We are a consumer toy brand and want a remote control tarantula toy for our gift range, made for us under contract.
Children from six years up will use it to startle people, so it must look alive on the floor and survive rough hands.

1. Volume: 200,000 sets a year, each with one spider and one infrared handset.
2. Size: the spider fits a tray space 270 mm long, 270 mm wide and 90 mm high. The handset stays within 115 x 80 x 40 mm.
3. Mass: no more than 400 g for the set with its cells.
4. Power: three AAA cells (IEC LR03), 4.5 V, in each unit. The spider's drive is rated at no more than 2 W.
5. Driving: at least 0.25 m/s on hard indoor floors. It turns to any heading inside a clear circle of 500 mm, and stops within 0.4 m once the control is released.
6. Legs: all eight move as it runs, and each foot lifts at least 6 mm.
7. Looks: brown and hairy all over, with eyes that light up.
8. Control: one thumb control to run and one to turn. It obeys from 5 m on every side, and three sets can play in one room.
9. Handling: it takes 50 N pressed down on back or head, 20 N sideways or upward at a foot, and 50 N pulling a leg outward. A handset control takes 30 N. Pushing the spider along the floor by hand must not break the drive.
10. Safety: EN 71, EN 62115 and ASTM F963. The cells sit behind a cover that needs a tool and keeps its fastener. A cell put in backwards must not make contact.

# The design

The brief pulls two ways. The spider has to run at 0.25 m/s and turn nearly on the spot, and eight legs have to move, all from three AAA cells and 2 W.

I first consider real walking. At four steps a second, 0.25 m/s needs a stride of about 62 mm. On a leg that reaches 100 mm from its pivot, that is a swing of 18 degrees each way, and with four legs a side the rear two point only 30 degrees apart. In opposite steps they would collide. So the spider rolls on hidden wheels, and the legs only lift, with their feet clear of the floor.

**Steering with one motor**

Two motors, one a side, would steer simply. Two size 130 motors of 2 W make 4 W, twice the limit. Two smaller ones would each need a reduction, and the legs would still need a drive from one of them. I use one size 130 motor, 4.5 V and 2 W, and let its direction steer.

The motor lies lengthwise. A worm turns a 16-tooth wheel on an upright lay shaft. An idler carries the motion to a drive shaft in the middle of the head, where a 12-tooth pinion drives an 18-tooth crown gear on the wheel axle. The ratio is 16 x 18 / 12 = 24. At 10,000 rpm the 18 mm wheels turn at 417 rpm, which is 0.39 m/s.

The axle sits in a bracket that can swing 90 degrees about the drive shaft, between two stops. Forward torque holds it straight. Reverse torque swings it across, and the wheels then push the head sideways, so that the spider circles about the middle of its rear axle, 74 mm behind. The front feet are the farthest points, about 206 mm from that centre, so it needs a circle of about 410 mm.

If both front wheels were fast to the axle, one tyre would have to scrub whenever the bracket swings. Only the left wheel is driven. Its push acts 9.7 mm off the swivel's axis and helps the bracket to its stop. Braking does the opposite: a sudden stop would swing the bracket. The controller therefore ramps the motor down over 1.5 s, and the spider rolls on for 0.39 x 1.5 / 2 = 0.29 m.

For torque, 1 mN m at the motor times 24, at an assumed efficiency of 0.4, leaves about 9.6 mN m at the axle, or 1.1 N at the tyre. A spider of about 300 g with its cells weighs 3 N. If I allow a tenth of that for rolling, it needs 0.3 N, or 2.7 mN m. The legs take part of the surplus.

The worm's lead angle is only 5.7 degrees, so the wheels cannot drive it backwards, and a hand that presses on the toy and pushes it could overload the teeth. The worm wheel therefore runs loose on the lay shaft. A spring of 7.7 N presses its three ridges into grooves of the pinion below. I estimate that this clutch slips at 30 to 40 mN m, above the 20 or so of a stalled motor. At 40 mN m a tooth 4 mm from the axis sees 10 N, and in the 3 mm idler that is 10 / (3 x 0.5 x 0.35) = 19 MPa. The crown gear's teeth, only 1.2 mm long, see 11 N and about 30 MPa at the root.

**Eight legs from one ring**

The same lay shaft turns an 80-tooth cam gear round the drive shaft at 125 rpm. Two lobes under it press down the inner ends of all eight legs in turn, 4.2 times a second. Without play, the noses are pressed down by 1.15 mm. Their levers are 8.2 mm long at the front legs and 12.3 mm at the rear, so the feet rise about 14 mm in front and 8 to 9 mm at the rear. They fall back by their own weight, which needs no springs but does need free pivots.

Each leg turns on two 4 mm stubs trapped between the shells. With 50 N outward, each stub carries 25 N about 0.8 mm from its root, some 3 MPa. The neck is a wedge, 9 mm wide where it passes the shell and 8.5 mm high. At either end of its travel it bears on its slot, so the stubs do not take the blow.

**Hair that lets infrared through**

Shells and pedipalps are moulded in ABS and the legs in polycarbonate, all with nylon flock. A receiver in a 9 mm window at the tail sees only what is behind. A clear dome on the back would see all round, but would spoil the fur. So a second receiver looks up into the abdomen, and the top shell is natural ABS under flock dyed without carbon black. The handset's 65 mW/sr gives 2.6 mW/m² at 5 m. If 7% gets through, 0.18 is left, and the receiver typically needs 0.12. Its data sheet allows up to 0.25, though, and for that 10% must get through.

**Pieces and cells**

At 200,000 sets, moulds pay for every plastic piece. Gears, housing, bracket and gear guard are acetal, which runs well on steel and, at these light loads, on itself. Shells, wheel cover, rear wheels and handset are ABS, mostly with 1.5 to 1.7 mm walls. Where steel shuts on steel at the leg and wheel slots, faces lean 3 degrees. Shafts are headed steel wire, 2 and 3 mm, and the contacts stamped steel with nickel.

Three cells lie flat, side by side, in a bay 50.7 x 32.8 x 12.5 mm, which suits both the spider's belly and the back of the handset. One lid fits both. The plus nub stands 0.5 mm behind a shoulder, so the flat end of a reversed cell cannot reach it. The lid's M2 screw is held by a washer.

I buy the motor, switches, lamps, receivers and connectors. The main board's supply, motor and eye plugs are of three different sizes, so none fits another's socket. A three-place switch on the handset selects the channel. Posts behind its board back each button: 30 N on a 2.4 mm post is 6.6 MPa.

Assembly starts in the belly: contacts, switch, rear wheels, cam, gear housing. The drive shaft and bracket go in from below, and the finished axle clicks into the bracket. The gear guard closes over it with two screws. Lay shaft, idler and motor drop in from above, under one cover. The main board and the limbs follow, then the top shell with five screws from below. For service, the gear cover has open notches, so it lifts off past the motor's leads.

**Against the brief**

- Volume: suited to moulding, heading and stamping throughout.
- Size: met. The spider measures about 232 x 238 x 79 mm of 270 x 270 x 90, the handset about 100 x 73 x 32 mm over lamps and pads, of 115 x 80 x 40.
- Mass: not yet shown to stay within 400 g. I estimate 302 g, 69 g of cells and 16 g of flock and leads, 387 g in all. The flock is reckoned at 200 g/m² with its adhesive, on 0.07 m². Only 13 g are to spare, so the first sets are to be weighed; if they are over, plastic must come out of the handset's shells.
- Power: met, three AAA cells a unit and a 2 W motor.
- Speed: met at the motor's rated point, 0.39 m/s against 0.25; worn cells are to be tested.
- Turning: met by calculation, in 410 mm of the 500, but one way only.
- Stopping: 0.29 m of the 0.4 from the capped speed; to be tested with fresh cells. The controller must also notice the end of the signal within 0.27 s, which its program has yet to show. A straight stop depends on the ramp. Without a cap, a motor that stalls at 3 mN m and is loaded with 0.3 would turn at 15,000 x 0.9 = 13,500 rpm and the spider would roll 0.40 m, more on fresh cells. So the controller reads the motor's back voltage between pulses and caps the speed at 0.39 m/s.
- Foot lift: 8 to 9 mm at the rear feet as drawn, but just over 6 mm with all play taken up. Each 0.1 mm of moulding scatter at a rear lever costs another 0.7 mm, so the scatter is to be worked out and the cam's 1.2 mm stroke deepened to suit.
- Looks: brown flock covers shells, limbs and the spider's lid, and two red lamps glow behind pinholes. "All over" is missed underneath, where the wheels, their bracket and the gear guard are bare, and at the short necks of the limbs. Whether these may stay bare is a question for the buyer.
- Control: two pads and a three-channel selector are built into the handset. The spider has no selector, so once switched on its controller takes the channel of the first handset that sends both pads pressed together; that and the 5 m range on a flocked shell are to be tested. If too little infrared gets through, the handset needs stronger lamps. Three sets in one room are still open: all channels share 38 kHz, so the handsets' programs must repeat their codes at different intervals.
- Press on back and head: 25 N on each rear wheel puts 16 MPa in the wheel cover, where ABS yields at 42, and 25 N on a front wheel puts 87 MPa in the axle's 1.8 mm seat, where even soft steel takes 200. The shells themselves are to be tested.
- Foot load: to be tested. I estimate that a front neck in ABS would yield at about 20 N, with no margin. The legs are therefore moulded in polycarbonate, which yields at about 60 MPa against 42 for ABS: 20 x 60 / 42 = 29 N. The flock's adhesive is water-based, since solvents can crack polycarbonate; its hold is to be tested.
- Leg pull: the stubs hold, at 3 MPa against 60. A pull at the knee, 23.5 mm above the pivot, also puts 1.2 N m on the neck and its slot, which are to be tested.
- Handset control: the posts hold, at 6.6 MPa against 42. The bay's 1.5 mm roof under them is to be worked out; the switch, and the channel knob, which has no post, are to be tested at 30 N.
- Pushing by hand: the clutch keeps the teeth to about 30 MPa, and acetal yields at some 60; its slip torque is to be tested.
- Safety: tool-only lid, captive screw, reversed-cell guard and gear guard are built in; the standards are to be tested.

One weakness I cannot accept is an open crown gear. It runs dry, 2.4 mm above the floor, where it would pick up hair and could catch a child's hair or fingertip. So an acetal trough closes round crown gear and pinion from below, held to the bracket by two screws. It clears the gear by 0.35 mm and is 1 mm thick, which leaves 2.45 - 0.35 - 1 = 1.1 mm above the floor. Its underside is round about the axle, so a doorsill lifts the tyres before it meets the guard. That suits hard floors, not carpet. Wheels and cheeks close its ends to gaps of about 0.6 mm, too narrow for a fingertip. A loose hair can still creep in there, which is to be tested.

**Guarded gear, tougher legs**

The model that follows has the gear guard, the polycarbonate legs and the flocked lid. The speed cap and the choice of channel belong to the controller's program.

design.py (build123d, millimetres) builds the pieces and their assembly, and ends with product, the parts list, where each made piece names the folder of its shop programs. Its other words: bodies: what moves as one, the first standing still; joins: how the copies of a body hold; joints: a tree, each at 0 in the pose drawn; holds_by: the pair that keeps a setting, or hand, or load; stops: copies that meet at the end of a range; couples: gears, screws, belts and cables; followers: pushed along until they touch; rolls: how it runs on the floor; springs: their two ends; cables: drawn only; order: each copy with the way it comes from, and how far; show: about six seconds of the product at work; along: threaded on before the wire is fixed; beside: lies by the product; yearly: how many are made in a year; spec: the ratings, loads, sizes and flows of such a product; drives: what moves each axis. Part 1 of 3:

FILE: design.py
"""Infrared toy tarantula with its handset. The head points to -y, the spider's left is +x, and the drive shaft stands on the origin."""

import math
import random
from bisect import bisect
from functools import cache
from itertools import accumulate

from build123d import *


# ---- Body ----
WALL = 1.5
CORNER = 0.8  # radius in the corners between walls and at the roots of bosses
SEAM_Z, SEAM_TOP = 18, 38  # the shells part at leg height on the head, and higher up on the abdomen
SEAM_GAP = 0.1  # the screw bosses meet first
SEAM_RISE = (40, 90)  # where the seam climbs
# An egg: x, front, rear; then at five stations its half width, height and depth; fullness of its back at front and rear.
HEAD = (0, -35, 48, (15, 28, 32.5, 28, 17), (27, 37.5, 39.5, 35.5, 20), (6, 10.5, 12.5, 11.5, 7), (3.7, 2.2))
ABDOMEN = (0, 24, 117, (17, 31.5, 38.5, 36, 22.5), (32.5, 50, 50.5, 37.5, 18.5), (9, 17.5, 23, 23, 14.5), (2.8, 2))
FANG = (6, -45, -16, (4, 6.2, 7, 6.2, 4), (15.5, 24.5, 27.5, 24.5, 15.5), (5.5, 9, 10, 9, 5.5), (2.2, 2.2))
BELLY_FULLNESS, CREASE = 2.4, 1  # the radius in the creases of waist and keel
# The head's ridge runs back from between the eyes, with a broad hollow on each side. A run: where it starts, is full, begins to fade, and ends.
RIDGE_HEIGHT, RIDGE_WIDTH, RIDGE_RUN = 3.2, 5.2, (-26, -10, 2, 34)
HOLLOW_DEPTH, HOLLOW_WIDTH, HOLLOW_X, HOLLOW_RUN = 3.2, 6, 8.5, (-25, -9, 6, 34)
EYE_X, EYE_Y, EYE_BALL, EYE_CENTRE = 6.2, -23.5, 3.6, (5.9, -22.6, 49.4)
EYE_HOLE = 1.2  # lets the lamp shine through the bump and the pile of the flock
# One receiver stands in a window at the tail. The other looks up into the abdomen, which gathers infrared from every side: the top shell is natural ABS,
# and flock and adhesive are dyed without carbon black. If 7% gets through, the handset's 65 mW/sr give 0.18 mW/m2 at 5 m, and the receiver needs 0.12.
SENSOR_WINDOW = 9  # in the seam at the tail; it leaves the lens 50 degrees to each side and upward
KEEL_Z, KEEL_R, KEEL_END, KEEL_DRAFT = 3.5, 19.5, 95, 2  # the flat keel under the belly

# ---- Legs and pedipalps ----
# A limb: bearing and radius of its root, heading of its foot, radius of its pivot;
# then from root to toe: reach, sidestep, height, half depth, half width.
LIMBS = {
    "front": (-30, 38, -62, 26.7, (
        (0, 0, 18, 6, 6), (12, 4, 31.5, 6.3, 6.4), (34, 10, 46.5, 6.4, 6), (53, 8.5, 43, 6.2, 5.8), (70, 7.5, 36, 6.5, 6), (76.5, 7, 32, 5.7, 5.4),
        (83.5, 5, 24, 6.3, 5.6), (91.5, 2.5, 15, 5, 4.6), (95.5, 2, 13.5, 5.3, 5.3), (100, 0.5, 11.5, 4.5, 5.6), (104.5, 0, 10, 3.3, 4.8))),
    "second": (-9, 38.5, -11, 27, (
        (0, 0, 18, 6, 6), (10, 1.5, 30.5, 5.8, 5.8), (20.5, 2.5, 41.5, 6.3, 6.5), (39, 1, 36.5, 6.5, 6.2), (51, 0, 28.5, 6.2, 6.1), (54, 0, 23, 5.8, 5.8),
        (56.5, -0.5, 17, 5.9, 5.9), (59, -0.5, 12, 5.1, 5.3), (63, 0, 9.5, 5.9, 5.9), (67, 0.5, 7.5, 5.1, 5.4), (71.5, 0, 6, 3.5, 4.3))),
    "third": (12, 40, 25, 28, (
        (0, 0, 18, 6, 6), (12.5, 1.5, 29, 6, 5.8), (28, 0, 38, 6.2, 6.2), (45.5, -1.5, 31.5, 6.4, 6.3), (56.5, -0.5, 23.5, 5.1, 5.4), (61, -0.5, 19.5, 5.5, 5.6),
        (64.5, 0, 16.5, 5.5, 5.7), (71, 0, 11, 4.9, 5.1), (75.5, 0, 10, 5.6, 5.6), (80, 0, 9, 4.9, 5.1), (84, 0, 8.5, 3.8, 4.2))),
    "rear": (33, 43.5, 55, 30.8, (
        (0, 0, 18, 6, 6), (14.5, 3.5, 31.5, 6.2, 5.9), (32.5, 5, 43, 6.8, 5.9), (50, 2.5, 39, 6.4, 5.9), (60.5, 2, 35, 5.7, 5.4), (66, 1.5, 29, 4.7, 5),
        (70, 0.5, 21.5, 5.2, 5), (73, 0.5, 16, 4.9, 4.9), (77, 0, 14.5, 5.3, 5.3), (82, 0, 12.5, 4.8, 4.9), (85, 0, 10.5, 4.1, 4.1))),
    "palp": (-51, 38, -89, 27, (
        (0, 0, 18, 5.2, 5.3), (7, 0, 25.5, 5.6, 5.6), (17, 0, 31.5, 5.7, 5.5), (28.5, -0.5, 27, 5.8, 5.5), (39, -0.5, 23, 5.2, 4.9), (42, -0.5, 20.5, 4.5, 4.5),
        (45, -0.5, 18, 4.9, 4.6), (48.5, -0.5, 13.5, 4.5, 4.4), (53, 0, 12.5, 5.1, 4.9), (56.5, 0, 13, 4.8, 4.9), (60, 0, 13.5, 3.8, 4.2))),
}
LEGS = ("front", "second", "third", "rear")
LIMB_WALL, GROOVE_SHARE, GROOVE_START = 2.1, 0.6, -1.2  # the limbs are grooved from below
# A neck is a wedge that fills the room between two ribs, so that it is widest where it passes the shell. It is left bare of flock, and holds the flocked root off the shell.
LEG_NECK, PALP_NECK = (9, 4, 4.5), (8, 3.5, 3.5)  # greatest width, depth under the pivot and height over it; in polycarbonate a front foot takes about 29 N from any side before it yields
NECK_WALL, NECK_ROOF, PALP_TAIL = 2, 2.7, 2.4  # it is cored from below
SHUT_OFF = 3  # the lean of the necks, and of every opening in which steel shuts on steel
LEVER_END, NOSE_R, LEVER_SHOULDER = 17, 18.5, 19.8  # radii from the cam's axis
LEVER_TOP, NOSE_D = 2, 2.2
STUB_D, STUB_L, STUB_SEAT = 4, 1.4, 4.3
KEY, KEY_SEAT, KEY_CHAMFER = 2.6, 2.8, 0.6  # an upright bar that keeps a pedipalp standing in the belly
# The stubs are spared at both stops: lifted, a leg meets the top of its slot and a bed under its lever; pressed down, the floor of its slot and a web in the top shell.
LEG_LIFT, BED_W = 10, 2
LIMB_PITCH, SEAT_RIB, SEAT_PLAY = 21, 3, 0.25  # a radial rib in each shell stands between two limbs
SEAT_R, SEAT_WEB, RIB_ROOT = 22.5, 1.5, 0.6  # the web that ties the ribs' inner ends, and the radius at their roots

# ---- Screws ----
SCREW_D, SCREW_L, SCREW_HEAD, SCREW_HEAD_H = 2.2, 6.5, 4.2, 1.8
CASE_SCREW_L = 9.5  # longer where the shells are joined
PILOT, CLEAR, BOSS_D = 1.8, 2.5, 4.6
WELL_D, TUBE_D, SPIGOT = 4.8, 7.2, 1  # a case screw sits deep in a tube, whose socket centres the other shell's boss
CASE_SCREWS = ((0, -28, 33), (23, 54, 46), (-23, 54, 46), (16, 102, 48), (-16, 102, 48))  # x, y, top of the tube

# ---- Gear train: 16 x 18 / 12 = 24 to the wheels (0.39 m/s), 16 x 5 = 80 to the cam ----
MODULE, PRESSURE, ADDENDUM, DEDENDUM, THINNING = 0.5, 20, 0.5, 0.65, 0.07  # contact ratio 1.1 with the shafts 0.25 too far apart
GEAR_TEETH, IDLER_TEETH, CAM_TEETH, PINION_TEETH, CROWN_TEETH = 16, 32, 80, 12, 18
SHAFT_D, STOUT_D, GRIP, RUN_PLAY, LEAD_IN = 2, 3, 0.08, 0.2, 0.7
PRESS_BORE, RUN_BORE = SHAFT_D - GRIP, SHAFT_D + RUN_PLAY
WORM_R, WORM_L, WORM_THINNING = 2.5, 8.5, 0.2
WORM_LEAD = math.pi * MODULE
LAY_DISTANCE = MODULE * (CAM_TEETH + GEAR_TEETH) / 2
LAY_X = -WORM_R - MODULE * GEAR_TEETH / 2
LAY_Y = math.sqrt(LAY_DISTANCE**2 - LAY_X**2)
IDLER_AT = (LAY_X / 2, LAY_Y / 2)
GEAR_W, TALL_W, IDLER_W, PINION_W = 3.5, 8, 3, 3.2
PINION_Z, TALL_Z, GEAR_Z = 12.8, 22.4, 27.4
GEAR_GATE_R = 2.9  # a gear's gate lies outside the boss that it bears on
CAM_Z, CAM_W, CAM_WEB, CAM_HUB, CAM_RING = 22, 2.8, 1.2, 8.6, (17.6, 19.2)
CAM_HUB_TOP, CAM_GATE = 24.6, (6.5, 2)  # the hub bears on a collar under the housing, so that the pad for the gate runs clear: its radius and diameter
CAM_DWELL_Z, CAM_STROKE, CAM_LOBE, CAM_CREST = 21.15, 1.2, 96, 20  # two lobes; widths in degrees
CROWN_MODULE = 0.6  # pinion and crown gear run dry; contact ratio 1.1 with the crown 0.3 out of mesh
CROWN_TOOTH = ((5.2, 0.25, 0.6), (5.5, 0.25, 0.78), (6.4, 0.08, 0.98))  # radius, half thickness at tip and root
CROWN_TIP, CROWN_ROOT, CROWN_DISC, CROWN_HUB, CROWN_FLOAT = 3.05, 4.45, 1.1, 4.4, 0.1
# Slip clutch: a spring presses ridges of the worm wheel into grooves of the tall pinion. It gives at 30 to 40 mN m, over the 20 of a stalled motor,
# so a hand that pushes the spider against its worm puts no more than 11 N on a tooth.
CLUTCH_HUB, CLUTCH_RIDGES, CLUTCH_RIDGE = 6.2, 3, (1.5, 0.3, 0.6)  # a ridge runs right across the hub: width at root and crest, height
CLUTCH_SPRING, SPRING_POCKET = (0.5, 4, 3, 6, 4.4), (4.3, 1)  # a spring: wire, outside, active coils, free and fitted length; 7.7 N
LAY_COLLAR = (4, 0.7)

# ---- Motor and its housing ----
MOTOR_D, MOTOR_FLATS, MOTOR_L, MOTOR_Y, MOTOR_PLAY = 20.1, 15.1, 25, 29.5, 0.2  # size 130 (FA-130)
MOTOR_NOSE, MOTOR_TAIL, MOTOR_SHAFT, MOTOR_TAG_X = (6.15, 1.7), (10, 2.3), (38, 9.4), 7  # the shaft: its length, and how far it stands out in front
WORM_Y = 27.4
HOUSING_Z, HOUSING_TOP, HOUSING_X, HOUSING_Y, HOUSING_WALL = 25.5, 43, 14, (-13, 60.5), 1.6
HOUSING_SCREWS = ((6.5, -23.3), (-6.5, -23.3), (8, 64.5), (-8, 64.5))
HOUSING_DOWEL, DOWEL_D, DOWEL_POST = (0, 45), 2.4, 3.8  # the cam's journal places the housing on the belly, and this dowel clocks it
DOWEL_SLOT, FOOT_HOLE = 1, 2.9  # the dowel's slot and the feet's holes take up the scatter in length between the two mouldings
COVER_SCREWS = ((0, -7.5), (8, 22), (0, 62.3))
COVER_LIP = (1.2, 4)  # it enters the housing before any shaft enters the cover
JOURNAL_D = 5.6  # journals and teeth inside the shells run in silicone grease; behind the worm none turns faster than 625 rpm
MOTOR_Z = HOUSING_Z + WALL + MOTOR_FLATS / 2
WORM_WHEEL_Z = MOTOR_Z - GEAR_W / 2
SPRING_Z = WORM_WHEEL_Z + GEAR_W - SPRING_POCKET[1]
COLLAR_Z = SPRING_Z + CLUTCH_SPRING[4]

# ---- Swivel and wheels ----
WELL_R, WELL_WALL, WELL_ROOF, WELL_TOP = 15, 1.3, 18.9, 20.9
SWIVEL, PEG_R, PEG_D = 90, 11.5, 2.4
BRACKET_R, BRACKET_Z, CHEEK_X, CHEEK_T = 14.6, 17, 5.9, 1.6
GATE_FLAT = 0.4  # keeps the scar of the bracket's gate off the well
CHEEK_TIP, SNAP = (3.6, 2.8), 0.2  # half width and depth under the axle; the axle clicks in through throats that much narrower than itself
# The guard is a trough round crown gear and pinion. It lies 1.1 inside the tyres' circle, so a sill lifts the wheels before it meets the guard.
GUARD_R, GUARD_T, GUARD_X, GUARD_TOP = 6.9, 1, 7.1, 16.8  # inner radius about the axle, wall, half length, upper edge
GUARD_SEAT, GUARD_EAR = 11.5, 5  # its ears are screwed to bosses that hang under the bracket's pegs
WHEEL_D, WHEEL_W, WHEEL_X, RIM_D, TYRE_BORE = 18, 4, 7.7, 14, 13.6
WHEEL_WEB = 1.3
RIM_BEAD = (1.2, 1, 0.6)  # it lies in a groove of the tyre, and keeps it on the rim under a side load: width at root and crest, height
# Only the left wheel is driven. Its push, 9.7 off the swivel's axis, turns the bracket the same way as the drive shaft's torque,
# so the bracket rolls to its stop with up to 8 mN m against 1.5 of friction, and no tyre has to scrub. Braking turns it the other way, so when
# the forward pad is let go the controller ramps the motor down: that leaves 0.9 mN m on the bracket, and the spider stops straight.
RAMP_DOWN = 1.5  # seconds
AXLE_Z, AXLE_X = WHEEL_D / 2, WHEEL_X + WHEEL_W - 0.2
REAR_D, REAR_W, REAR_X, REAR_Y = 24, 5, 23.2, 74
REAR_Z, REAR_SLOT, REAR_SEAT = REAR_D / 2, 6, 2.05
CLAMP_Z, CLAMP_W, CLAMP_SCREW_X, CLAMP_FINGER, CLAMP_RIB = 24.6, 8, 14, (1.3, 3.6), (1.2, 4)

# ---- Shafts: each step's diameter, start and end along the axis, then the knurled seats ----
SHAFT_CHAMFER, CROWN_SEAT_D, WHEEL_SEAT_D = 0.3, 2.4, 1.8
CROWN_END = CHEEK_X - CROWN_FLOAT
DRIVE_SHAFT = (((SHAFT_D, PINION_Z, PINION_Z + PINION_W), (STOUT_D, PINION_Z + PINION_W, GEAR_Z), (SHAFT_D, GEAR_Z, 34)), ((13.2, 15.6), (27.8, 30.6)))
LAY_SHAFT = (((SHAFT_D, 14.5, COLLAR_Z), (LAY_COLLAR[0], COLLAR_Z, COLLAR_Z + LAY_COLLAR[1]), (SHAFT_D, COLLAR_Z + LAY_COLLAR[1], 44)), ((23, 30),))
IDLER_SHAFT = (((SHAFT_D, 23.7, 33.4),), ((27.7, 30.1),))
# The axle steps down from its head, so that each hub passes the smaller seats untouched and stops on its own shoulder.
DRIVE_AXLE = (((4.4, -AXLE_X - 0.7, -AXLE_X), (STOUT_D, -AXLE_X, -CROWN_END), (CROWN_SEAT_D, -CROWN_END, WHEEL_X), (WHEEL_SEAT_D, WHEEL_X, AXLE_X)), ((0.8, 5.4), (8.1, 11)))
REAR_AXLE_L = 10
REAR_AXLE = (((SHAFT_D, -REAR_AXLE_L / 2, REAR_AXLE_L / 2),), ())

# ---- Cell bay for three AAA cells (IEC LR03), alike in spider and handset ----
CELL_D, CELL_L, CELL_PITCH, CELL_Z = 10.3, 44.3, 11, 7
BAY_L, BAY_W, BAY_H, BAY_WALL = 50.7, 32.8, 12.5, 1.7
LID_X, LID_W, LID_EAR, LID_SCREW_X, LID_PLAY = (-30.8, 26.5), 34.8, 8, 30.6, 0.2
NAIL_NOTCH = (1.8, 7, 1.1)  # beside the lid's ear: length, width, depth
GATE_RELIEF = (4, 0.6)  # in the side of the lid's recess, for the scar of the lid's gate: length, depth
TAB_Y, TAB_W, TAB_REACH = 12.5, 5, 1.6
INSERT_D, INSERT_L = 3, 3  # the heat-set insert is drawn at its hole's size; its knurl, 3.4 across, melts into the wall
WASHER_D, WASHER_T = 5, 0.4  # the retaining washer is drawn as the screw has threaded it
STRIP_T, CONTACT_W, CONTACT_H, CONTACT_Z = 0.3, 9.6, 8, 1.6
CONTACT_SLOT = STRIP_T - 0.02  # the slot's draft closes it on the plate's top edge
BARB, BARB_AT = 0.3, (4.4, 4.8, 6.8)  # bites into the slot: its heel, point and toe
# Plus is a rigid nub, 0.5 behind a shoulder that stops the flat end of a reversed cell. Minus is a coil spring, which presses
# on every cell from 43.5 to 44.5 long with 3.3 to 4.8 N, and closes solid at 770 MPa without a set.
NUB_D, NUB_H, SHOULDER = 2.6, 0.6, 1.4
CELL_SPRING = (0.5, 5.2, 4, 8.2, round(BAY_L - 2 * STRIP_T - NUB_H - CELL_L, 1))
CELL_WAYS = ((-CELL_PITCH, -1), (0, 1), (CELL_PITCH, -1))  # where each cell lies, and the end of the bay that its plus points to
MARK, MARK_SIGN, MARK_DEPTH = (30, 7), (4.5, 1), 0.35  # the outline of a cell with its plus and minus, sunk in the roof
TAG_W, TAG_H, TAG_HOLE = 2.4, 7, 1
BAY_Y = 58
SPIDER_BAY = Location((0, BAY_Y, KEEL_Z), (0, 0, 90))

# ---- Boards ----
BOARD_T, BOARD_HOLE, LEAD_HOLE, LEAD_PITCH, LEAD = 1.2, 2.4, 0.9, 2.54, 0.5
MAIN_BOARD, MAIN_AT = ((-11, -22.5), (11, -22.5), (11, 21), (4.5, 24.3), (-4.5, 24.3), (-11, 21)), (0, 89.5, 32.8)
MAIN_HOLES = ((0, -9), (0, 12.5))
# Two-way JST connectors: pitch, size of the socket, pin, hole. The main board has one of each series, so that no plug fits another's socket.
XH, PH, ZH = (2.5, (7.4, 5.75, 7), 0.64, 1.1), (2, (5.9, 4.5, 6), LEAD, LEAD_HOLE), (1.5, (4.5, 3.5, 4.5), 0.4, 0.7)
SOCKETS = {"supply": ((-6.5, -18.9), XH), "motor": ((1.2, -18.9), PH), "eyes": ((7.5, -18.9), ZH)}
PLUG_GRIP = 2
RECEIVER, RECEIVER_LENS, RECEIVER_BEND = (5, 2.8, 7), (2, 4.8), 2  # TSOP38438; the lens's radius and height
RECEIVERS = {"tail": (0, 22.9, 180), "upper": (-7, 10.3, 0)}  # middle pin and turn; unturned, pin 1 lies toward -x and a standing lens looks along -y
EYE_BOARD, EYE_BOARD_AT, EYE_BOARD_HOLE = (18.4, 11.4), (0, -19.7, 40.2), (0, 2.4)
EYE_PADS = ((-6.5, 3.6), (6.5, 3.6))
SWITCH_BOARD = ((-11.3, -4.75), (7.6, -4.75), (11.3, -1.2), (11.3, 4.75), (-11.3, 4.75))  # a corner is cut off for the rear leg's rib
SWITCH_AT, SWITCH_HOLES = (7.8, 22.3, 11.5), ((-8.2, 0), (8.2, 0))
SWITCH_PADS = ((-2.5, 3.2), (2.5, 3.2))
SLIDE_W, SLIDE_H, SLIDE_PITCH, SLIDE_LEVER = 4.4, 4.7, 2, (2, 4)  # SS12D07 and SS13D07: case width and height, pin pitch and step, lever
SLIDE_ENDS, LUG, LUG_HOLE = 6.6, (0.4, 1.2), 1.5  # case length over its travel; the frame's two solder lugs

# ---- Handset: x to the right, y up, z out of its face ----
HAND_RIM = ((0, 70), (12, 68.5), (23, 64.5), (34, 57.5), (42.5, 48.5), (47.5, 36.5), (50, 24), (48.5, 13), (44, 6.5), (37, 2), (31, 0), (25.5, 2), (20, 7), (12, 11),
            (0, 12.5), (-10, 11.5), (-17.5, 8), (-23, 2.5), (-30, 0), (-39, 2.5), (-45.5, 10), (-50, 21), (-48.5, 34), (-44.5, 47), (-36, 57.5), (-24, 64.5), (-12.5, 68.5))
HAND_SPINE = (-8, 45, 48)  # the arc that the flanks roll in toward: centre height, radius, half angle
HAND_FRONT, HAND_BACK = (14, 11, 2.2), (-16, 4.5, 3)  # depth, width of the rounded flank, its fullness
HAND_WALL = 1.7
HAND_SCREWS = ((18.5, 58.5), (-18.5, 58.5), (36, 16), (-36, 16))
HAND_JOINT_Z = 1  # top of the screw tubes
HAND_BAY = Location((0, 35, HAND_BACK[0]))
PADS = {
    "left": ((-23.5, 49), (-30.5, 44.5), (-31, 24), (-29.5, 22), (-16.5, 22), (-10.5, 34), (-12.6, 38.5), (-13.5, 45)),
    "right": ((16, 49), (11.5, 46.5), (7.5, 38.5), (11, 24), (15.5, 22), (28, 26.5), (30, 37.5), (26, 46.5)),
}
BUTTONS = {"left": (-21.5, 35), "right": (19, 36)}
PAD_PROUD, PAD_BEVEL, PAD_FLANGE, PAD_PLAY, PAD_TRAVEL = 2, 1.3, 1.2, 0.3, 0.25
BUTTON_SIZE, BUTTON_H, BUTTON_HEAD = (6, 6, 3.5), 7.3, (2.4, 1.8)  # 6 x 6 x 7.3 tactile switch; its square head takes a cap
PAD_STEM_D, CAP_GRIP = 5.8, 0.04  # pads and knob are pressed on their switches by square sockets that much tight
SELECTOR_Y, SELECTOR_WINDOW, KNOB_SIZE, KNOB_FLANGE = 50.5, (10, 5.2), (5, 4.7), (15.6, 6.6)
LABEL_Y, LABEL_SIZE, INDICATOR_Y = 44.3, (10.5, 4.4), 56.8
EMITTER_X, EMITTER_Y, EMITTER_PIN_Y = 5.5, 67.5, 61.5
PIT_L, PIT_D, PIT_DEPTH, PIT_SPACING = 3.8, 1.5, 0.35, 3.6
CRACKS = (((-8, 23), (-8.3, 18), (-7.5, 13.2)), ((-23, 17), (-25.5, 11.5), (-24.5, 5.5)), ((-27, 52), (-30.5, 55), (-33, 58)), ((16, 55), (18, 60), (19.5, 64.5)),
          ((24, 52), (27, 56), (29, 59.5)), ((30.8, 34.3), (39, 35.5), (44.5, 41)), ((24, 19), (32, 12), (35, 3.5)),
          ((0, 24), (0.2, 20.5), (0.8, 16.5)), ((-23, 53.5), (-25.5, 57), (-28, 60.5)), ((-41.5, 17.5), (-45, 18), (-48, 18.3)),
          ((-34.5, 41.5), (-37, 39), (-40.5, 37.5)), ((-35, 34), (-37.5, 32.5), (-39, 29.5)), ((-41, 34), (-42.5, 31), (-43, 27.5)), ((-34.5, 29), (-35, 26), (-36.5, 23)))
CRACK_W, CRACK_DEPTH = 2.2, 0.5
HAND_BOARD = ((-27, 28), (25, 28), (25, 39), (15, 47.5), (12, 53), (12, 64), (-12, 64), (-12, 53), (-35, 49.5), (-35, 42), (-27, 40))
HAND_BOARD_Z, HAND_BOARD_HOLES, HAND_SOCKET = 3, ((-1.5, 31.5), (-1.5, 42.5)), (-31.5, 46)
HANDSET = Location((-250, 70, 0), (0, 0, 48)) * Location((0, 0, 0), (90, 0, 0))

SIDES = {"left": 1, "right": -1}


# ---- Plain solids ----
def polar(radius, degrees):
    return radius * math.cos(math.radians(degrees)), radius * math.sin(math.radians(degrees))


def slope(degrees):
    return math.tan(math.radians(degrees))


def post(x, y, d, z0, z1, draft=0.6):
    """A round post or core pin, d across at its free end z1 and thicker at its root z0."""
    plane, height = Plane((x, y, z0), z_dir=(0, 0, z1 - z0)), abs(z1 - z0)
    return Solid.make_cone(d / 2 + height * slope(draft), d / 2, height, plane) if draft else Solid.make_cylinder(d / 2, height, plane)


def block(x0, x1, y0, y1, z0, z1, radius=0, draft=1):
    """A block of that outline at z0, which tapers toward z1."""
    face = Face.make_rect(abs(x1 - x0), abs(y1 - y0), Plane(((x0 + x1) / 2, (y0 + y1) / 2, z0), x_dir=(1, 0, 0), z_dir=(0, 0, z1 - z0)))
    face = face.fillet_2d(radius, face.vertices()) if radius else face
    return Solid.extrude_taper(face, (0, 0, z1 - z0), draft) if draft else Solid.extrude(face, (0, 0, z1 - z0))


def cove(x, y, d, z):
    """The radius at the root of a post, d across where it stands on a level floor at z."""
    r, sag = d / 2 - 0.05, CORNER * (1 - math.sqrt(0.5))
    curve = Edge.make_three_point_arc((r + CORNER, 0, z), (r + sag, 0, z + sag), (r, 0, z + CORNER))
    back = Wire.make_polygon([(u, 0, z + v) for u, v in ((r, CORNER), (r - 0.3, CORNER + 0.3), (r - 0.3, -0.3), (r + CORNER, -0.3), (r + CORNER, 0))], close=False)
    return Solid.revolve(Face(Wire([curve, *back.edges()])), 360, Axis.Z).translate((x, y, 0))


def rod(d, start, end):
    way = Vector(end) - Vector(start)
    return Solid.make_cylinder(d / 2, way.length, Plane(start, z_dir=way))


def united(solids):
    return solids[0].fuse(*solids[1:])


# ---- Sculpted solids ----
def arch(half, high, fullness, count):
    """Points at even steps over a superellipse on a base of that half width; its sides lean in for draft."""
    lean = min(slope(1.5) * abs(high), 0.3 * half)
    turns = [k * math.pi / 400 for k in range(401)]
    rises = [math.sin(t) ** (2 / fullness) if 0 < k < 400 else 0 for k, t in enumerate(turns)]
    fine = [((half - lean * r) * math.copysign(abs(math.cos(t)) ** (2 / fullness), math.cos(t)), high * r) for t, r in zip(turns, rises)]
    run = [0, *accumulate(math.dist(a, b) for a, b in zip(fine, fine[1:]))]
    spots = [(bisect(run, s := run[-1] * k / count) - 1, s) for k in range(1, count)]
    between = [tuple(a + (b - a) * (s - run[i]) / (run[i + 1] - run[i]) for a, b in zip(fine[i], fine[i + 1])) for i, s in spots]
    return [fine[0], *between, fine[-1]]


def vault(points):
    """A curve through the points, closed by a straight base."""
    return Wire([Edge.make_spline(points, parameters=list(range(len(points)))), Edge.make_line(points[-1], points[0])])


def loop(points):
    return Wire([Edge.make_spline(points, periodic=True, parameters=list(range(len(points) + 1)))])


def ease(y, start, end):
    """Rises gently from 0 at start to 1 at end."""
    t = min(max((y - start) / (end - start), 0), 1)
    return t * t * (3 - 2 * t)


def seam(y):
    return SEAM_Z + (SEAM_TOP - SEAM_Z) * ease(y, *SEAM_RISE)


def under_seam(lift=0):
    """All that lies under the parting of the two shells."""
    (y0, y1), low, high, far = SEAM_RISE, SEAM_Z + lift, SEAM_TOP + lift, 200
    third = (y1 - y0) / 3
    rise = Edge.make_bezier(*[(-far, y, z) for y, z in ((y0, low), (y0 + third, low), (y1 - third, high), (y1, high))])
    rest = Wire.make_polygon([(-far, y, z) for y, z in ((y1, high), (far, high), (far, -far), (-far, -far), (-far, low), (y0, low))], close=False)
    return Solid.extrude(Face(Wire([rise, *rest.edges()])), (2 * far, 0, 0))


def swell(values, turn):
    """A smooth round-ended curve through five values at 30, 60 ... 150 degrees."""
    return sum(math.sin(k * turn) * sum(v * math.sin(k * j * math.pi / 6) for j, v in enumerate(values, 1)) for k in range(1, 6)) / 3


def crown_relief(x, y):
    """How far the ridge and its hollows lift or sink the head's dome."""
    along = lambda run: ease(y, *run[:2]) * (1 - ease(y, *run[2:]))
    bell = lambda middle, width: math.exp(-(((x - middle) / width) ** 2))
    return RIDGE_HEIGHT * along(RIDGE_RUN) * bell(0, RIDGE_WIDTH) - HOLLOW_DEPTH * along(HOLLOW_RUN) * sum(bell(s * HOLLOW_X, HOLLOW_WIDTH) for s in SIDES.values())


def crown_inset(x, y, inset):
    """The same under the skin, where the ridge's steep flanks keep their wall."""
    steep = crown_relief(x + 0.5, y) - crown_relief(x - 0.5, y)
    return crown_relief(x, y) - inset * (math.hypot(1, steep) - 1)


@cache
def half_egg(egg, side, inset):
    """The back (side 1) or the belly (side -1) of an egg, smaller all round by inset. It runs a little past the seam."""
    x, front, rear, widths, heights, depths, fullness = egg
    past, stations, sections = side * (0.8 + 0.3 * (HEAD, FANG, ABDOMEN).index(egg) + inset / 2), 15 if egg is FANG else 25, []
    for k in range(stations):
        turn = math.radians(3 + 174 * k / (stations - 1))
        share = (1 - math.cos(turn)) / 2
        y = front + inset + (rear - front - 2 * inset) * share
        base, axis = seam(y) - past, seam(front) + (seam(rear) - seam(front)) * share
        crown = axis + side * (swell(heights if side > 0 else depths, turn) - inset * math.sin(turn))
        full = fullness[0] + (fullness[1] - fullness[0]) * share if side > 0 else BELLY_FULLNESS
        ridged = egg is HEAD and side > 0
        points = arch(swell(widths, turn) - inset * math.sin(turn), crown - base, full, 48 if ridged else 14)
        sections.append(vault([Vector(x + u, y, base + v + (crown_inset(u, y, inset) if ridged and v else 0)) for u, v in points]))
    return Solid.make_loft(sections)


def keel(inset):
    half = KEEL_R - inset
    outline = Face.make_rect(2 * half, KEEL_END - inset + half, Plane((0, (KEEL_END - inset - half) / 2, KEEL_Z + inset)))
    outline = outline.fillet_2d(half - 0.5, outline.vertices().group_by(Axis.Y)[0])
    outline = outline.fillet_2d(8 - inset, outline.vertices().group_by(Axis.Y)[-1])
    return Solid.extrude_taper(outline, (0, 0, 12.5 - inset / 2), -KEEL_DRAFT)


@cache
def body_skin(side, inset=0):
    """Head, abdomen and fang lobes as one solid; the belly has the keel as well. Outside, the creases of waist and keel are blended."""
    skin, fang = half_egg(HEAD, side, inset), half_egg(FANG, side, inset)
    for lobe in [half_egg(ABDOMEN, side, inset)] + [keel(inset)] * (side < 0):
        both = skin.fuse(lobe).solid()
        skin = both if inset else both.fillet(CREASE, [edge for edge in new_edges(skin, lobe, combined=both) if (edge @ 0.5).Z * side > seam((edge @ 0.5).Y) * side])
    return skin.fuse(fang).fuse(fang.mirror(Plane.YZ))


def between_joints(joints, steps):
    """Rows on a curve that passes through the joints and never overshoots them."""
    rates = [[q - p for p, q in zip(a, b)] for a, b in zip(joints, joints[1:])]
    slopes = [rates[0], *([2 * p * q / (p + q) if p * q > 0 else 0 for p, q in zip(a, b)] for a, b in zip(rates, rates[1:])), rates[-1]]
    return [[(1 + 2 * t) * (1 - t) ** 2 * a + t * (1 - t) ** 2 * p + t * t * (3 - 2 * t) * b + t * t * (t - 1) * q
             for a, b, p, q in zip(joints[k], joints[k + 1], slopes[k], slopes[k + 1])]
            for k in range(len(joints) - 1) for t in (i / steps for i in range(steps))] + [list(joints[-1])]


def limb_row(spine, x, inset):
    """The limb's section at x: middle and half width across, bottom, height of the widest line, top."""
    cuts = [(y, z, (depth - inset) * f, (width - inset) * f) for reach, y, z, depth, width in spine
            if abs(x - reach) < depth - inset for f in [math.sqrt(1 - ((x - reach) / (depth - inset)) ** 2)]]
    left, right = min(y - w for y, z, d, w in cuts), max(y + w for y, z, d, w in cuts)
    middle = min(spine, key=lambda row: abs(row[0] - x))[2]
    return (left + right) / 2, (right - left) / 2, min(z - d for y, z, d, w in cuts), middle, max(z + d for y, z, d, w in cuts)


@cache
def limb_rows(name, inset=0):
    joints = LIMBS[name][4]
    spine, toe = between_joints(joints, 200), joints[-1][0]
    count, ends = round(toe / 2.2), (0.99, 0.93, 0.8, 0.6, 0.33)
    stations = [-(joints[0][3] - inset) * f for f in ends] + [toe * k / count for k in range(count + 1)] + [toe + (joints[-1][3] - inset) * f for f in ends[::-1]]
    return [(x, *limb_row(spine, x, inset), limb_row(spine, x, 0)[2]) for x in stations]


@cache
def limb_skin(name, inset=0):
    turns = [2 * math.pi * k / 12 for k in range(12)]
    return Solid.make_loft([loop([Vector(x, y + half * math.sin(t), middle - math.cos(t) * (middle - bottom if math.cos(t) > 0 else top - middle)) for t in turns])
                            for x, y, half, bottom, middle, top, _ in limb_rows(name, inset)])


def limb_groove(name):
    """In a leg it starts behind a bulkhead, which takes the neck's load into both walls."""
    groove = Solid.make_loft([vault([Vector(x, y + u, under - 1 + v) for u, v in arch(GROOVE_SHARE * half, top - under + 1, 4, 12)])
                              for x, y, half, _, _, top, under in limb_rows(name, LIMB_WALL)[1:-1]])
    return groove.split(Plane.YZ.offset(GROOVE_START)) if name in LEGS else groove


def limb_root(name):
    """Where a left limb's rows start, seen from its pivot."""
    bearing, root, heading, pivot = LIMBS[name][:4]
    return Location((root - pivot, 0, -SEAM_Z), (0, 0, heading - bearing))


def pivot_place(name, side):
    """Origin on the limb's pivot, x outward along its neck."""
    bearing, pivot = LIMBS[name][0], LIMBS[name][3]
    return Location((0, 0, SEAM_Z), (0, 0, bearing if side > 0 else 180 - bearing)) * Location((pivot, 0, 0))


def hand_inward(x, y):
    """The way from a point on the handset toward its spine."""
    centre, radius, half = HAND_SPINE
    u, v = polar(radius, min(max(math.degrees(math.atan2(y - centre, x)), 90 - half), 90 + half))
    return (Vector(u, v + centre) - Vector(x, y)).normalized()


@cache
def hand_skin(half, inset=0):
    """One half of the pebble, lofted from its rim to its flat face. With an inset it runs past the rim."""
    depth, flank, fullness = half
    side, rows = math.copysign(1, depth), arch(flank - inset, abs(depth) - inset, fullness, 22)[:11]
    rows[-1] = (rows[-1][0], abs(depth) - inset)
    rows[0] = (rows[0][0] + inset * slope(1.5), -inset)
    return Solid.make_loft([loop([Vector(x, y, side * z) + hand_inward(x, y) * (flank - u) for x, y in HAND_RIM]) for u, z in rows])


# ---- Features that several pieces share ----
def boss(x, y, z0, z1, bore=PILOT, d=BOSS_D):
    """A screw boss or shaft bearing, cored from its free end z1 down to its root."""
    return post(x, y, d, z0, z1) - post(x, y, bore, z0, z1, -0.6)


def bearing(x, y, d, mouth, end, lead_in=LEAD_IN):
    """A shaft's bore, which narrows from a funnel at its mouth."""
    funnel = Solid.make_cone(d / 2 + lead_in, d / 2 - 0.2, lead_in + 0.2, Plane((x, y, mouth), z_dir=(0, 0, end - mouth)))
    return post(x, y, d, end, mouth, -0.55) + funnel


def screw_well(x, y, top, bottom):
    """The deep counterbore of a tube whose screw goes in from below."""
    return post(x, y, WELL_D, bottom, top - SPIGOT - WALL)


def screw_socket(x, y, top):
    """The clearance hole and the socket at the top of that tube."""
    return post(x, y, CLEAR, top - SPIGOT - WALL, top, 0) + post(x, y, BOSS_D + 0.2, top + 1, top - SPIGOT)


def contact_slots():
    """End of the bay, middle and width of each contact."""
    return [(end, end * y, w) for end in (1, -1) for y, w in ((CELL_PITCH, CONTACT_W), (-CELL_PITCH / 2, CONTACT_W + CELL_PITCH))]


def lid_outline(play, z0, z1):
    half, ear = LID_W / 2 + play, LID_EAR / 2 + play
    return united([block(LID_X[0] - play, LID_X[1] + play, -half, half, z0, z1, 1 + play, 0), block(LID_X[1] - 1, LID_SCREW_X, -ear, ear, z0, z1, 0, 0),
                   post(LID_SCREW_X, 0, 2 * ear, z0, z1, 0)])


def bay_walls():
    """The box round the cells, the ledge for the lid, and the boss of the lid's screw."""
    x, y = BAY_L / 2 + BAY_WALL, BAY_W / 2 + BAY_WALL
    return united([block(-x, x, -y, y, 1, BAY_H + WALL, 1, 0.6), block(LID_X[0] - 3.3, LID_X[1] + NAIL_NOTCH[0] + 1.7, -y - 0.9, y + 0.9, 1, 2 * WALL, 3, 0),
                   post(LID_SCREW_X, 0, 9.6, 1, 4.8), block(x - 1, LID_SCREW_X + 3, -2.9, 2.9, 1, 9, 0.8, 0.6)])


def polarity_mark():
    """A cell's outline with its pip toward +x; the signs stand in it."""
    (length, width), sign = MARK, MARK_SIGN
    with BuildSketch() as mark:
        RectangleRounded(length, width, 0.8)
        with Locations((length / 2, 0)):
            RectangleRounded(4, 3, 0.5)
        with GridLocations(length - width - 1, 0, 2, 1):
            Rectangle(*sign, mode=Mode.SUBTRACT)
        with Locations(((length - width - 1) / 2, 0)):
            Rectangle(*sign, rotation=90, mode=Mode.SUBTRACT)
    return Solid.extrude(mark.face(), (0, 0, MARK_DEPTH))


def bay_room():
    """The cell pocket with its contact slots and marks, the lid's recess and the hole for the threaded insert."""
    end, seat = BAY_L / 2, 2 * WALL + WASHER_T
    flare = lambda x0, x1, y, w, top: block(x0, x1, y - w / 2, y + w / 2, top, 1, 0, -0.6)
    room = flare(SHOULDER - end, end - SHOULDER, 0, BAY_W, BAY_H).cut(*[block(-end, end, y - 0.6, y + 0.6, BAY_H + 0.1, CELL_Z + 2) for y in (CELL_PITCH / 2, -CELL_PITCH / 2)])
    room = room.fillet(CORNER, room.edges().filter_by(lambda e: e.bounding_box().max.Z > BAY_H - 0.1))
    slots = [flare(s * (end - depth), s * end, y, w - less, CONTACT_Z + CONTACT_H) for s, y, w in contact_slots() for depth, less in ((CONTACT_SLOT, 0), (SHOULDER + 0.05, 1.8))]
    marks = [Location((0, y, BAY_H), (0, 0, 90 - 90 * plus)) * polarity_mark() for y, plus in CELL_WAYS]
    notch = block(LID_X[1], LID_X[1] + LID_PLAY + NAIL_NOTCH[0], LID_EAR - 1, LID_EAR - 1 + NAIL_NOTCH[1], NAIL_NOTCH[2], -1, 0, -3)
    relief = block(-GATE_RELIEF[0] / 2, GATE_RELIEF[0] / 2, LID_W / 2 - 1, LID_W / 2 + LID_PLAY + GATE_RELIEF[1], WALL, -1, 0.5, 0)
    screw = [post(LID_SCREW_X, 0, 7, 0, seat), post(LID_SCREW_X, 0, INSERT_D, 0, seat + INSERT_L + 1.2, 0)]
    return united([room, *slots, *marks, lid_outline(LID_PLAY, -1, WALL), notch, relief, *screw])


def bay_windows():
    """Openings for the lid's tabs and for the solder tags."""
    tabs = [block(LID_X[0] - TAB_REACH - 0.5, -BAY_L / 2 - BAY_WALL - 0.2, y - TAB_W / 2 - 0.3, y + TAB_W / 2 + 0.3, WALL, 3 * WALL, 0, 0) for y in (TAB_Y, -TAB_Y)]
    tags = [block(s * (BAY_L / 2 - SHOULDER - 0.1), s * BAY_L / 2, s * CELL_PITCH - TAG_W / 2 - 0.3, s * CELL_PITCH + TAG_W / 2 + 0.3, CONTACT_Z + CONTACT_H - 0.1, BAY_H + 2, 0, 0) for s in (1, -1)]
    return tabs + tags


def neck_size(name):
    return LEG_NECK if name in LEGS else PALP_NECK


def neck_half(name, radius):
    """Half the width of a neck at that radius from the cam's axis."""
    return min(radius * slope(LIMB_PITCH / 2) - (SEAT_RIB / 2 + SEAT_PLAY) / math.cos(math.radians(LIMB_PITCH / 2)), neck_size(name)[0] / 2)


def neck_full(name):
    """The radius at which a neck has its full width."""
    return LEVER_END + (neck_size(name)[0] / 2 - neck_half(name, LEVER_END)) / slope(LIMB_PITCH / 2)


def neck_wedge(name, grow, height):
    """The neck's outline, wider by grow on each side, drawn from the seam to that height with its draft."""
    pivot, start = LIMBS[name][3], SEAT_R - 1
    edge = [(radius - pivot, neck_half(name, radius) + grow) for radius in (start, neck_full(name), pivot + 10)]
    return Solid.extrude_taper(Face(Wire.make_polygon((edge + [(x, -y) for x, y in edge[::-1]])[::-1 if height > 0 else 1])), (0, 0, height), SHUT_OFF)


def across(outline):
    """An outline in x and z, drawn across a neck."""
    return Solid.extrude(Face(Wire.make_polygon([(x, -20, z) for x, z in outline])), (0, 40, 0))


def fan(first, last, grow, inner, outer, side, corner=0):
    """A drafted sector between the middle lines of two ribs, wider by grow on each side."""
    sections = []
    for height in (-3, 42):
        lean = math.copysign((height + 3) * slope(0.55), grow)
        ends = lambda radius: [LIMBS["palp"][0] + (k - 0.5) * LIMB_PITCH + s * math.degrees(math.asin((grow + lean) / radius)) for k, s in ((first, -1), (last, 1))]
        near, far = ([(*polar(radius, turn), SEAM_Z + side * height) for turn in (a, (a + b) / 2, b)] for radius in (inner - lean, outer) for a, b in [ends(radius)])
        face = Face(Wire([Edge.make_three_point_arc(*near), *Wire.make_polygon([near[2], *far[::-1], near[0]], close=False).edges()]))
        sections.append((face.fillet_2d(corner, face.vertices().sort_by_distance((0, 0, 0))[:2]) if corner else face).outer_wire())
    return Solid.make_loft(sections, True)


def rounded(room, edges):
    """The room with a radius at these roots of ribs; its level edges lie past the seam."""
    return room.fillet(RIB_ROOT, [edge for edge in edges if edge.bounding_box().size.Z > 0.005])


def shell_room(side):
    """The room in the shell on that side. A rib stands between each two limbs, and a web behind the legs ties the ribs, so that each leg has a pocket of its own."""
    room, half, count = body_skin(side, WALL).solid(), SEAT_RIB / 2 + 0.12, len(LIMBS)
    pockets = [(room & fan(k, k + 1, -half, SEAT_R + SEAT_WEB, 50, side)).solid() for k in range(1, count)]
    pockets = [rounded(pocket, pocket.edges()) for pocket in pockets]
    palp_rib = block(LIMBS["palp"][3] - PALP_TAIL, 40, -half, half, SEAM_Z - 3 * side, SEAM_Z + 42 * side, CORNER, -0.55).rotate(Axis.Z, LIMBS["palp"][0] - LIMB_PITCH / 2)
    for left in (fan(1, count, half, SEAT_R, 60, side, 2 * CORNER), palp_rib):
        for ribs in (left, left.mirror(Plane.YZ)):
            less = (room - ribs).solid()
            room = rounded(less, new_edges(room, ribs, combined=less))
    return [room, *pockets, *[pocket.mirror(Plane.YZ) for pocket in pockets]]


def limb_slots(side):
    """Where the necks pass web and wall. A leg rests on the belly's slot and lifts until it meets the top shell's."""
    slots = []
    for name in LIMBS:
        _, under, over = neck_size(name)
        roof = [(-12, -under), (12, -under)] if side < 0 else [(-12, over), (12, over)]
        if side > 0 and name in LEGS:
            lifted = lambda x: over / math.cos(math.radians(LEG_LIFT)) + x * slope(LEG_LIFT)
            roof = [(-12, lifted(0)), (0, lifted(0)), (12, lifted(12))]
        slot = neck_wedge(name, SEAT_PLAY + slope(SHUT_OFF), 9 * side).translate((0, 0, -side)) & across([*roof, (12, -2 * side), (-12, -2 * side)])
        slots += [pivot_place(name, s) * slot for s in SIDES.values()]
    return slots


def limb_seats():
    """Round seats for the legs' stubs, upright grooves for the pedipalps' keys."""
    seats = []
    for name in LIMBS:
        half, depth = KEY_SEAT / 2, PALP_NECK[1]
        lean = depth * slope(1)
        key = [(half, 0), (half - lean, depth), (lean - half, depth), (-half, 0), (lean - half, -depth), (half - lean, -depth)]
        bar = rod(STUB_SEAT, (0, -20, 0), (0, 20, 0)) if name in LEGS else across(key)
        seats += [pivot_place(name, s) * (bar & united([neck_wedge(name, SEAT_RIB / 2 + 0.6, height) for height in (5, -5)])) for s in SIDES.values()]
    return seats


def sensor_window():
    return rod(SENSOR_WINDOW, (0, ABDOMEN[2] - 4, SEAM_TOP), (0, ABDOMEN[2] + 2, SEAM_TOP))


# ---- Shells ----
def make_top_shell():
    room, *pockets = shell_room(1)
    bosses = [boss(x, y, 80, top - SPIGOT) for x, y, top in CASE_SCREWS]
    bosses.append(boss(0, EYE_BOARD_AT[1] + EYE_BOARD_HOLE[1], 62, EYE_BOARD_AT[2] + BOARD_T))
    with BuildPart() as shell:
        add(body_skin(1))
        with Locations(*[(s * EYE_CENTRE[0], *EYE_CENTRE[1:]) for s in SIDES.values()]):
            Sphere(EYE_BALL, rotation=(-50, 0, 0))
        add(shell.part.cut(Compound([room.cut(*bosses), *pockets])), mode=Mode.REPLACE)
        add(under_seam(SEAM_GAP), mode=Mode.SUBTRACT)
        add([*limb_slots(1), sensor_window()], mode=Mode.SUBTRACT)
        add(limb_seats(), mode=Mode.SUBTRACT)
        with Locations(*[(s * EYE_X, EYE_Y, EYE_CENTRE[2]) for s in SIDES.values()]):
            Cylinder(EYE_HOLE / 2, 10, mode=Mode.SUBTRACT)
    return shell.part


@cache
def outside_belly():
    """All that lies under the middle of the belly's wall."""
    return under_seam(0.4) - body_skin(-1, WALL / 2)


def belly_hollows():
    """What is sunk into the belly from below."""
    well = post(0, 0, 2 * WELL_R, 0, WELL_ROOF)
    well = well.fillet(CORNER, well.edges().group_by(Axis.Z)[-1])
    return [well, SPIDER_BAY * bay_room(), *[screw_well(x, y, top, 0) for x, y, top in CASE_SCREWS]]


def wheel_slots():
    """The rear wheels' openings; their width is named at the top of the axle's outer seat."""
    low, high = 4, 22
    half, reach = REAR_SLOT / 2 + (REAR_Z + 3.6 - low) * slope(SHUT_OFF), REAR_D / 2 + 1.3
    return [block(s * REAR_X - half, s * REAR_X + half, REAR_Y - reach, REAR_Y + reach, low, high, 1.5, SHUT_OFF) for s in SIDES.values()]


def finger_spans():
    """Where the wheel cover's four fingers press on the rear axles."""
    return [(s * (REAR_X + way * (REAR_SLOT / 2 + 0.3)), s * (REAR_X + way * (REAR_SLOT / 2 + 0.3 + CLAMP_FINGER[0]))) for s in SIDES.values() for way in (1, -1)]

def axle_seats():
    """Open-topped seats for the rear axles, with room for the fingers above them."""
    seats, reach, top = [], REAR_AXLE_L / 2 + 0.1, REAR_Z + SHAFT_D / 2
    for s in SIDES.values():
        x0, x1, level = s * (REAR_X - reach), s * (REAR_X + reach), REAR_Z + (REAR_SEAT - SHAFT_D) / 2
        seats.append(united([rod(REAR_SEAT, (x0, REAR_Y, level), (x1, REAR_Y, level)), block(x0, x1, REAR_Y - REAR_SEAT / 2, REAR_Y + REAR_SEAT / 2, level, top + 1, 0, 0),
                             block(x0, x1, REAR_Y - 2.1, REAR_Y + 2.1, top, top + 5, 0, -1)]))
    return seats


def make_belly_shell():
    roof = KEEL_Z + BAY_H + WALL
    (board_x, board_y, board_z), (switch_x, switch_y, switch_z) = MAIN_AT, SWITCH_AT
    on_skin = [post(x, y, TUBE_D, 2, top) for x, y, top in CASE_SCREWS] + [boss(x, y, 2, HOUSING_Z) for x, y in HOUSING_SCREWS[:2]]
    on_skin += [boss(board_x, board_y + MAIN_HOLES[1][1], 2, board_z)]
    on_skin += [block(s * 17.5, s * (REAR_X - 2), REAR_Y - 3, REAR_Y + 3, 2, REAR_Z + SHAFT_D / 2) for s in SIDES.values()]  # inner axle seats
    on_skin += [block(math.copysign(BAY_W / 2 + 1, x), x, y - 2.2, y + 2.2, 2, roof - 1.5) for x, y, _ in CASE_SCREWS[1:3]]  # webs from the bay to the waist tubes
    on_skin += [pivot_place(name, s) * block(WELL_R + 0.5 - LIMBS[name][3], SEAT_R + 0.8 - LIMBS[name][3], -BED_W / 2, BED_W / 2, -LEG_NECK[1], 2 - SEAM_Z, 0, -0.6)
                for name in LEGS for s in SIDES.values()]  # beds for the levers
    on_roof = [(*HOUSING_DOWEL, DOWEL_POST, HOUSING_Z), *[(x, y, BOSS_D, HOUSING_Z) for x, y in HOUSING_SCREWS[2:]],
               *[(s * CLAMP_SCREW_X, REAR_Y, BOSS_D, CLAMP_Z) for s in SIDES.values()], (board_x, board_y + MAIN_HOLES[0][1], BOSS_D, board_z)]
    on_keel = [(0, 0, 2 * (WELL_R + WELL_WALL), WELL_TOP), (LAY_X, LAY_Y, BOSS_D, TALL_Z)]
    peg_turn = math.degrees(0.15 / PEG_R)
    with BuildPart() as shell:
        add(body_skin(-1).cut(Compound(shell_room(-1))))
        add(under_seam(), mode=Mode.INTERSECT)
        add((united(on_skin) - outside_belly()).solids())
        add([post(0, 0, 2 * (WELL_R + WELL_WALL), KEEL_Z + 1, WELL_TOP), SPIDER_BAY * bay_walls()])
        add([block(-4.9, 4.9, KEEL_END - 6.4, KEEL_END - 1, KEEL_Z + 1, KEEL_Z + 4.8),  # webs to the keel's wall
             block(switch_x + SWITCH_HOLES[1][0] + 1.2, KEEL_R - 0.8, switch_y - 1.8, switch_y + 1.8, KEEL_Z + 1, switch_z - 0.5),
             *[block(s * (BAY_W / 2 + 0.8), s * (KEEL_R - 0.7), BAY_Y - BAY_L / 2 - 1.5, BAY_Y + BAY_L / 2 + 1.5, KEEL_Z + 1, roof - 1, 0, 0.6) for s in SIDES.values()]])
        add([block(s * (REAR_X + 2), s * (REAR_X + 7), REAR_Y - 3.4, REAR_Y + 3.4, REAR_Z + 3.6, REAR_Z - 2.6, 1.5, 2) for s in SIDES.values()])  # outer axle seats
        add([post(0, 0, JOURNAL_D - 0.1, WELL_ROOF, GEAR_Z - 0.15), post(LAY_X, LAY_Y, BOSS_D, KEEL_Z + 1, TALL_Z - 0.15),
             post(*HOUSING_DOWEL, DOWEL_POST, roof - 1, HOUSING_Z), post(*HOUSING_DOWEL, DOWEL_D, HOUSING_Z, HOUSING_Z + 0.8, 0),
             post(*HOUSING_DOWEL, DOWEL_D - 1, HOUSING_Z + 0.8, HOUSING_Z + 1.3, 45),
             *[boss(switch_x + x, switch_y + y, KEEL_Z + 1, switch_z) for x, y in SWITCH_HOLES],
             *[boss(x, y, roof - 1, HOUSING_Z) for x, y in HOUSING_SCREWS[2:]],
             *[boss(s * CLAMP_SCREW_X, REAR_Y, roof - 1, CLAMP_Z) for s in SIDES.values()],
             boss(board_x, board_y + MAIN_HOLES[0][1], roof - 1, board_z)])
        add([cove(x, y, d + 2 * (top - level) * slope(0.6), level) for level, posts in ((roof, on_roof), (KEEL_Z + WALL, on_keel)) for x, y, d, top in posts])
        add([*belly_hollows(), *wheel_slots()], mode=Mode.SUBTRACT)
        add([*limb_slots(-1), sensor_window(), *axle_seats(), *[screw_socket(*at) for at in CASE_SCREWS], *[SPIDER_BAY * window for window in bay_windows()]], mode=Mode.SUBTRACT)
        add(limb_seats(), mode=Mode.SUBTRACT)
        add([bearing(0, 0, STOUT_D + RUN_PLAY + 0.05, WELL_ROOF, GEAR_Z, 0.3), bearing(LAY_X, LAY_Y, RUN_BORE + 0.05, TALL_Z - 0.15, KEEL_Z + WALL, 0.4)], mode=Mode.SUBTRACT)
        with BuildSketch(Plane.XY.offset(WELL_ROOF - 1)):  # the two slots whose ends stop the swivel
            for start in (90, 270):
                SlotArc(Edge.make_circle(PEG_R, start_angle=start + peg_turn, end_angle=start + SWIVEL - peg_turn), PEG_D + 0.3)
        extrude(amount=WELL_TOP - WELL_ROOF + 2, mode=Mode.SUBTRACT)
        with Locations((switch_x, switch_y, KEEL_Z)):
            Box(SLIDE_LEVER[0] + SLIDE_PITCH + 0.8, SLIDE_LEVER[0] + 0.8, 2 * WALL + 0.2, mode=Mode.SUBTRACT)
    return shell.part


def make_battery_lid():
    x = LID_X[0]
    with BuildPart() as lid:
        add(lid_outline(0, 0, WALL))
        with BuildSketch(Plane.XY.offset(WALL)):
            with Locations((LID_SCREW_X, 0)):
                Circle(3.3)
        extrude(amount=WALL)
        with BuildSketch(Plane.XZ.offset(TAB_Y), Plane.XZ.offset(-TAB_Y)):  # tabs that hook over the shell's floor
            Polygon((x + 1.4, WALL), (x + 1.4, 2.9), (x - TAB_REACH, 2.9), (x - TAB_REACH, 1.9), (x - TAB_REACH / 2, WALL + 0.05), (x, WALL + 0.05), (x, WALL), align=None)
        extrude(amount=TAB_W / 2, both=True)
        with Locations(Plane((LID_SCREW_X, 0, 0), z_dir=(0, 0, -1))):
            CounterBoreHole(1.1, 2.2, 1.7)
        with Locations(*[(-20 + 2.5 * k, 0, 0) for k in range(4)]):  # thumb grip
            Box(1.2, 12, 0.6, mode=Mode.SUBTRACT)
    return lid.part


# ---- Limbs ----
def neck_end(name):
    """How far a limb reaches in past its pivot: a leg to the cam, a pedipalp only to its key."""
    return LEVER_END - LIMBS[name][3] if name in LEGS else -PALP_TAIL


def neck_section(name, radius):
    """A leg's neck runs on into its lever, whose underside rises at the angle of the lift."""
    x, half, (_, under, over) = radius - LIMBS[name][3], neck_half(name, radius), neck_size(name)
    if name in LEGS:
        under = min(under, under / math.cos(math.radians(LEG_LIFT)) + x * slope(LEG_LIFT))
        over = over if radius > LEVER_SHOULDER else LEVER_TOP
    corner = half / 4
    edge = lambda z: [(flank := half - (abs(z) - corner) * slope(SHUT_OFF), z - math.copysign(corner, z)), (flank - corner, z)]
    side = [*edge(-under)[::-1], (half, 0), *edge(over)]
    return Wire.make_polygon([(x, y, z) for y, z in side] + [(x, -y, z) for y, z in side[::-1]])


@cache
def left_limb(name):
    root, pivot, (_, under, over) = LIMBS[name][1], LIMBS[name][3], neck_size(name)
    lever = (LEVER_SHOULDER, SEAT_R, pivot - under * slope(LEG_LIFT / 2)) if name in LEGS else ()
    core = (SEAT_R + 0.8 if name in LEGS else pivot - 0.6, root - 6)
    with BuildPart() as limb:
        add(Solid.make_loft([neck_section(name, radius) for radius in (pivot + neck_end(name), *lever, neck_full(name), root - 0.5)], True))
        if name in LEGS:
            bar = rod(STUB_D, (0, -20, 0), (0, 20, 0))
            with Locations((NOSE_R - pivot, 0, LEVER_TOP)):
                Sphere(NOSE_D / 2)
        else:
            side = [(KEY / 2 - KEY_CHAMFER, -under), (KEY / 2 - 0.05, KEY_CHAMFER - under), (KEY / 2, 0), (KEY / 2 - 0.05, over - KEY_CHAMFER), (KEY / 2 - KEY_CHAMFER, over)]
            bar = across(side + [(-x, z) for x, z in side[::-1]])
        add(bar & united([neck_wedge(name, STUB_L, height) for height in (5, -5)]))
        add(limb_root(name) * limb_skin(name))
        with BuildSketch(Plane.XY.offset(-under)):
            edge = [(radius - pivot, min(neck_half(name, radius) - NECK_WALL, 1.5) + 0.1) for radius in core]
            Polygon(*[(x, -y) for x, y in edge], *edge[::-1], align=None)
        extrude(amount=under + over - NECK_ROOF, taper=1, mode=Mode.SUBTRACT)
        add(limb_root(name) * limb_groove(name), mode=Mode.SUBTRACT)
    return limb.part


def make_limb(name, side):
    with BuildPart() as limb:
        add(left_limb(name))
        if side < 0:
            mirror(about=Plane.XZ, mode=Mode.REPLACE)
    return limb.part


# ---- Gears ----
def gear_face(teeth, module=MODULE):
    """An involute spur gear with a tooth on +x."""
    pitch = module * teeth / 2
    base, root, tip = pitch * math.cos(math.radians(PRESSURE)), pitch - DEDENDUM * module / MODULE, pitch + ADDENDUM * module / MODULE
    involute = lambda radius: math.tan(a := math.acos(min(base / radius, 1))) - a
    half = lambda radius: math.degrees((math.pi / 2 - THINNING / module) / teeth + involute(pitch) - involute(radius))
    start, edges = max(base, root), []
    for k in range(teeth):
        at = lambda radius, side, tooth=k: Vector(*polar(radius, 360 * tooth / teeth + side * half(radius)))
        for side in (-1, 1):
            edges.append(Edge.make_three_point_arc(at(start, side), at((start + tip) / 2, side), at(tip, side)))
            if start > root:
                edges.append(Edge.make_line(at(root, side), at(start, side)))
        edges += [Edge.make_line(at(tip, -1), at(tip, 1)), Edge.make_line(at(root, 1), at(root, -1, k + 1))]
    return Face(Wire(edges))


def make_spur_gear(teeth, width, module=MODULE):
    with BuildPart() as gear:
        extrude(gear_face(teeth, module), width, dir=(0, 0, 1))
        Hole(PRESS_BORE / 2)
        chamfer(gear.edges().filter_by(lambda e: e.is_closed), 0.2)
        if teeth > GEAR_TEETH:  # a web between hub and rim
            with BuildSketch(Plane.XY.offset(width)):
                Circle(MODULE * teeth / 2 - 2)
                Circle(BOSS_D / 2, mode=Mode.SUBTRACT)
                SlotCenterToCenter(2 * GEAR_GATE_R, WALL, mode=Mode.SUBTRACT)  # a lug on the hub takes the gate
            extrude(amount=1.3 - width, mode=Mode.SUBTRACT)
    return gear.part


def clutch_ridges(z, reach):
    root, crest, height = CLUTCH_RIDGE
    ridge = across([(-root / 2, z), (root / 2, z), (crest / 2, z - height), (-crest / 2, z - height)])
    return united([ridge.rotate(Axis.Z, 180 * k / CLUTCH_RIDGES) for k in range(CLUTCH_RIDGES)]) & post(0, 0, 2 * reach, z, z - height, 0)
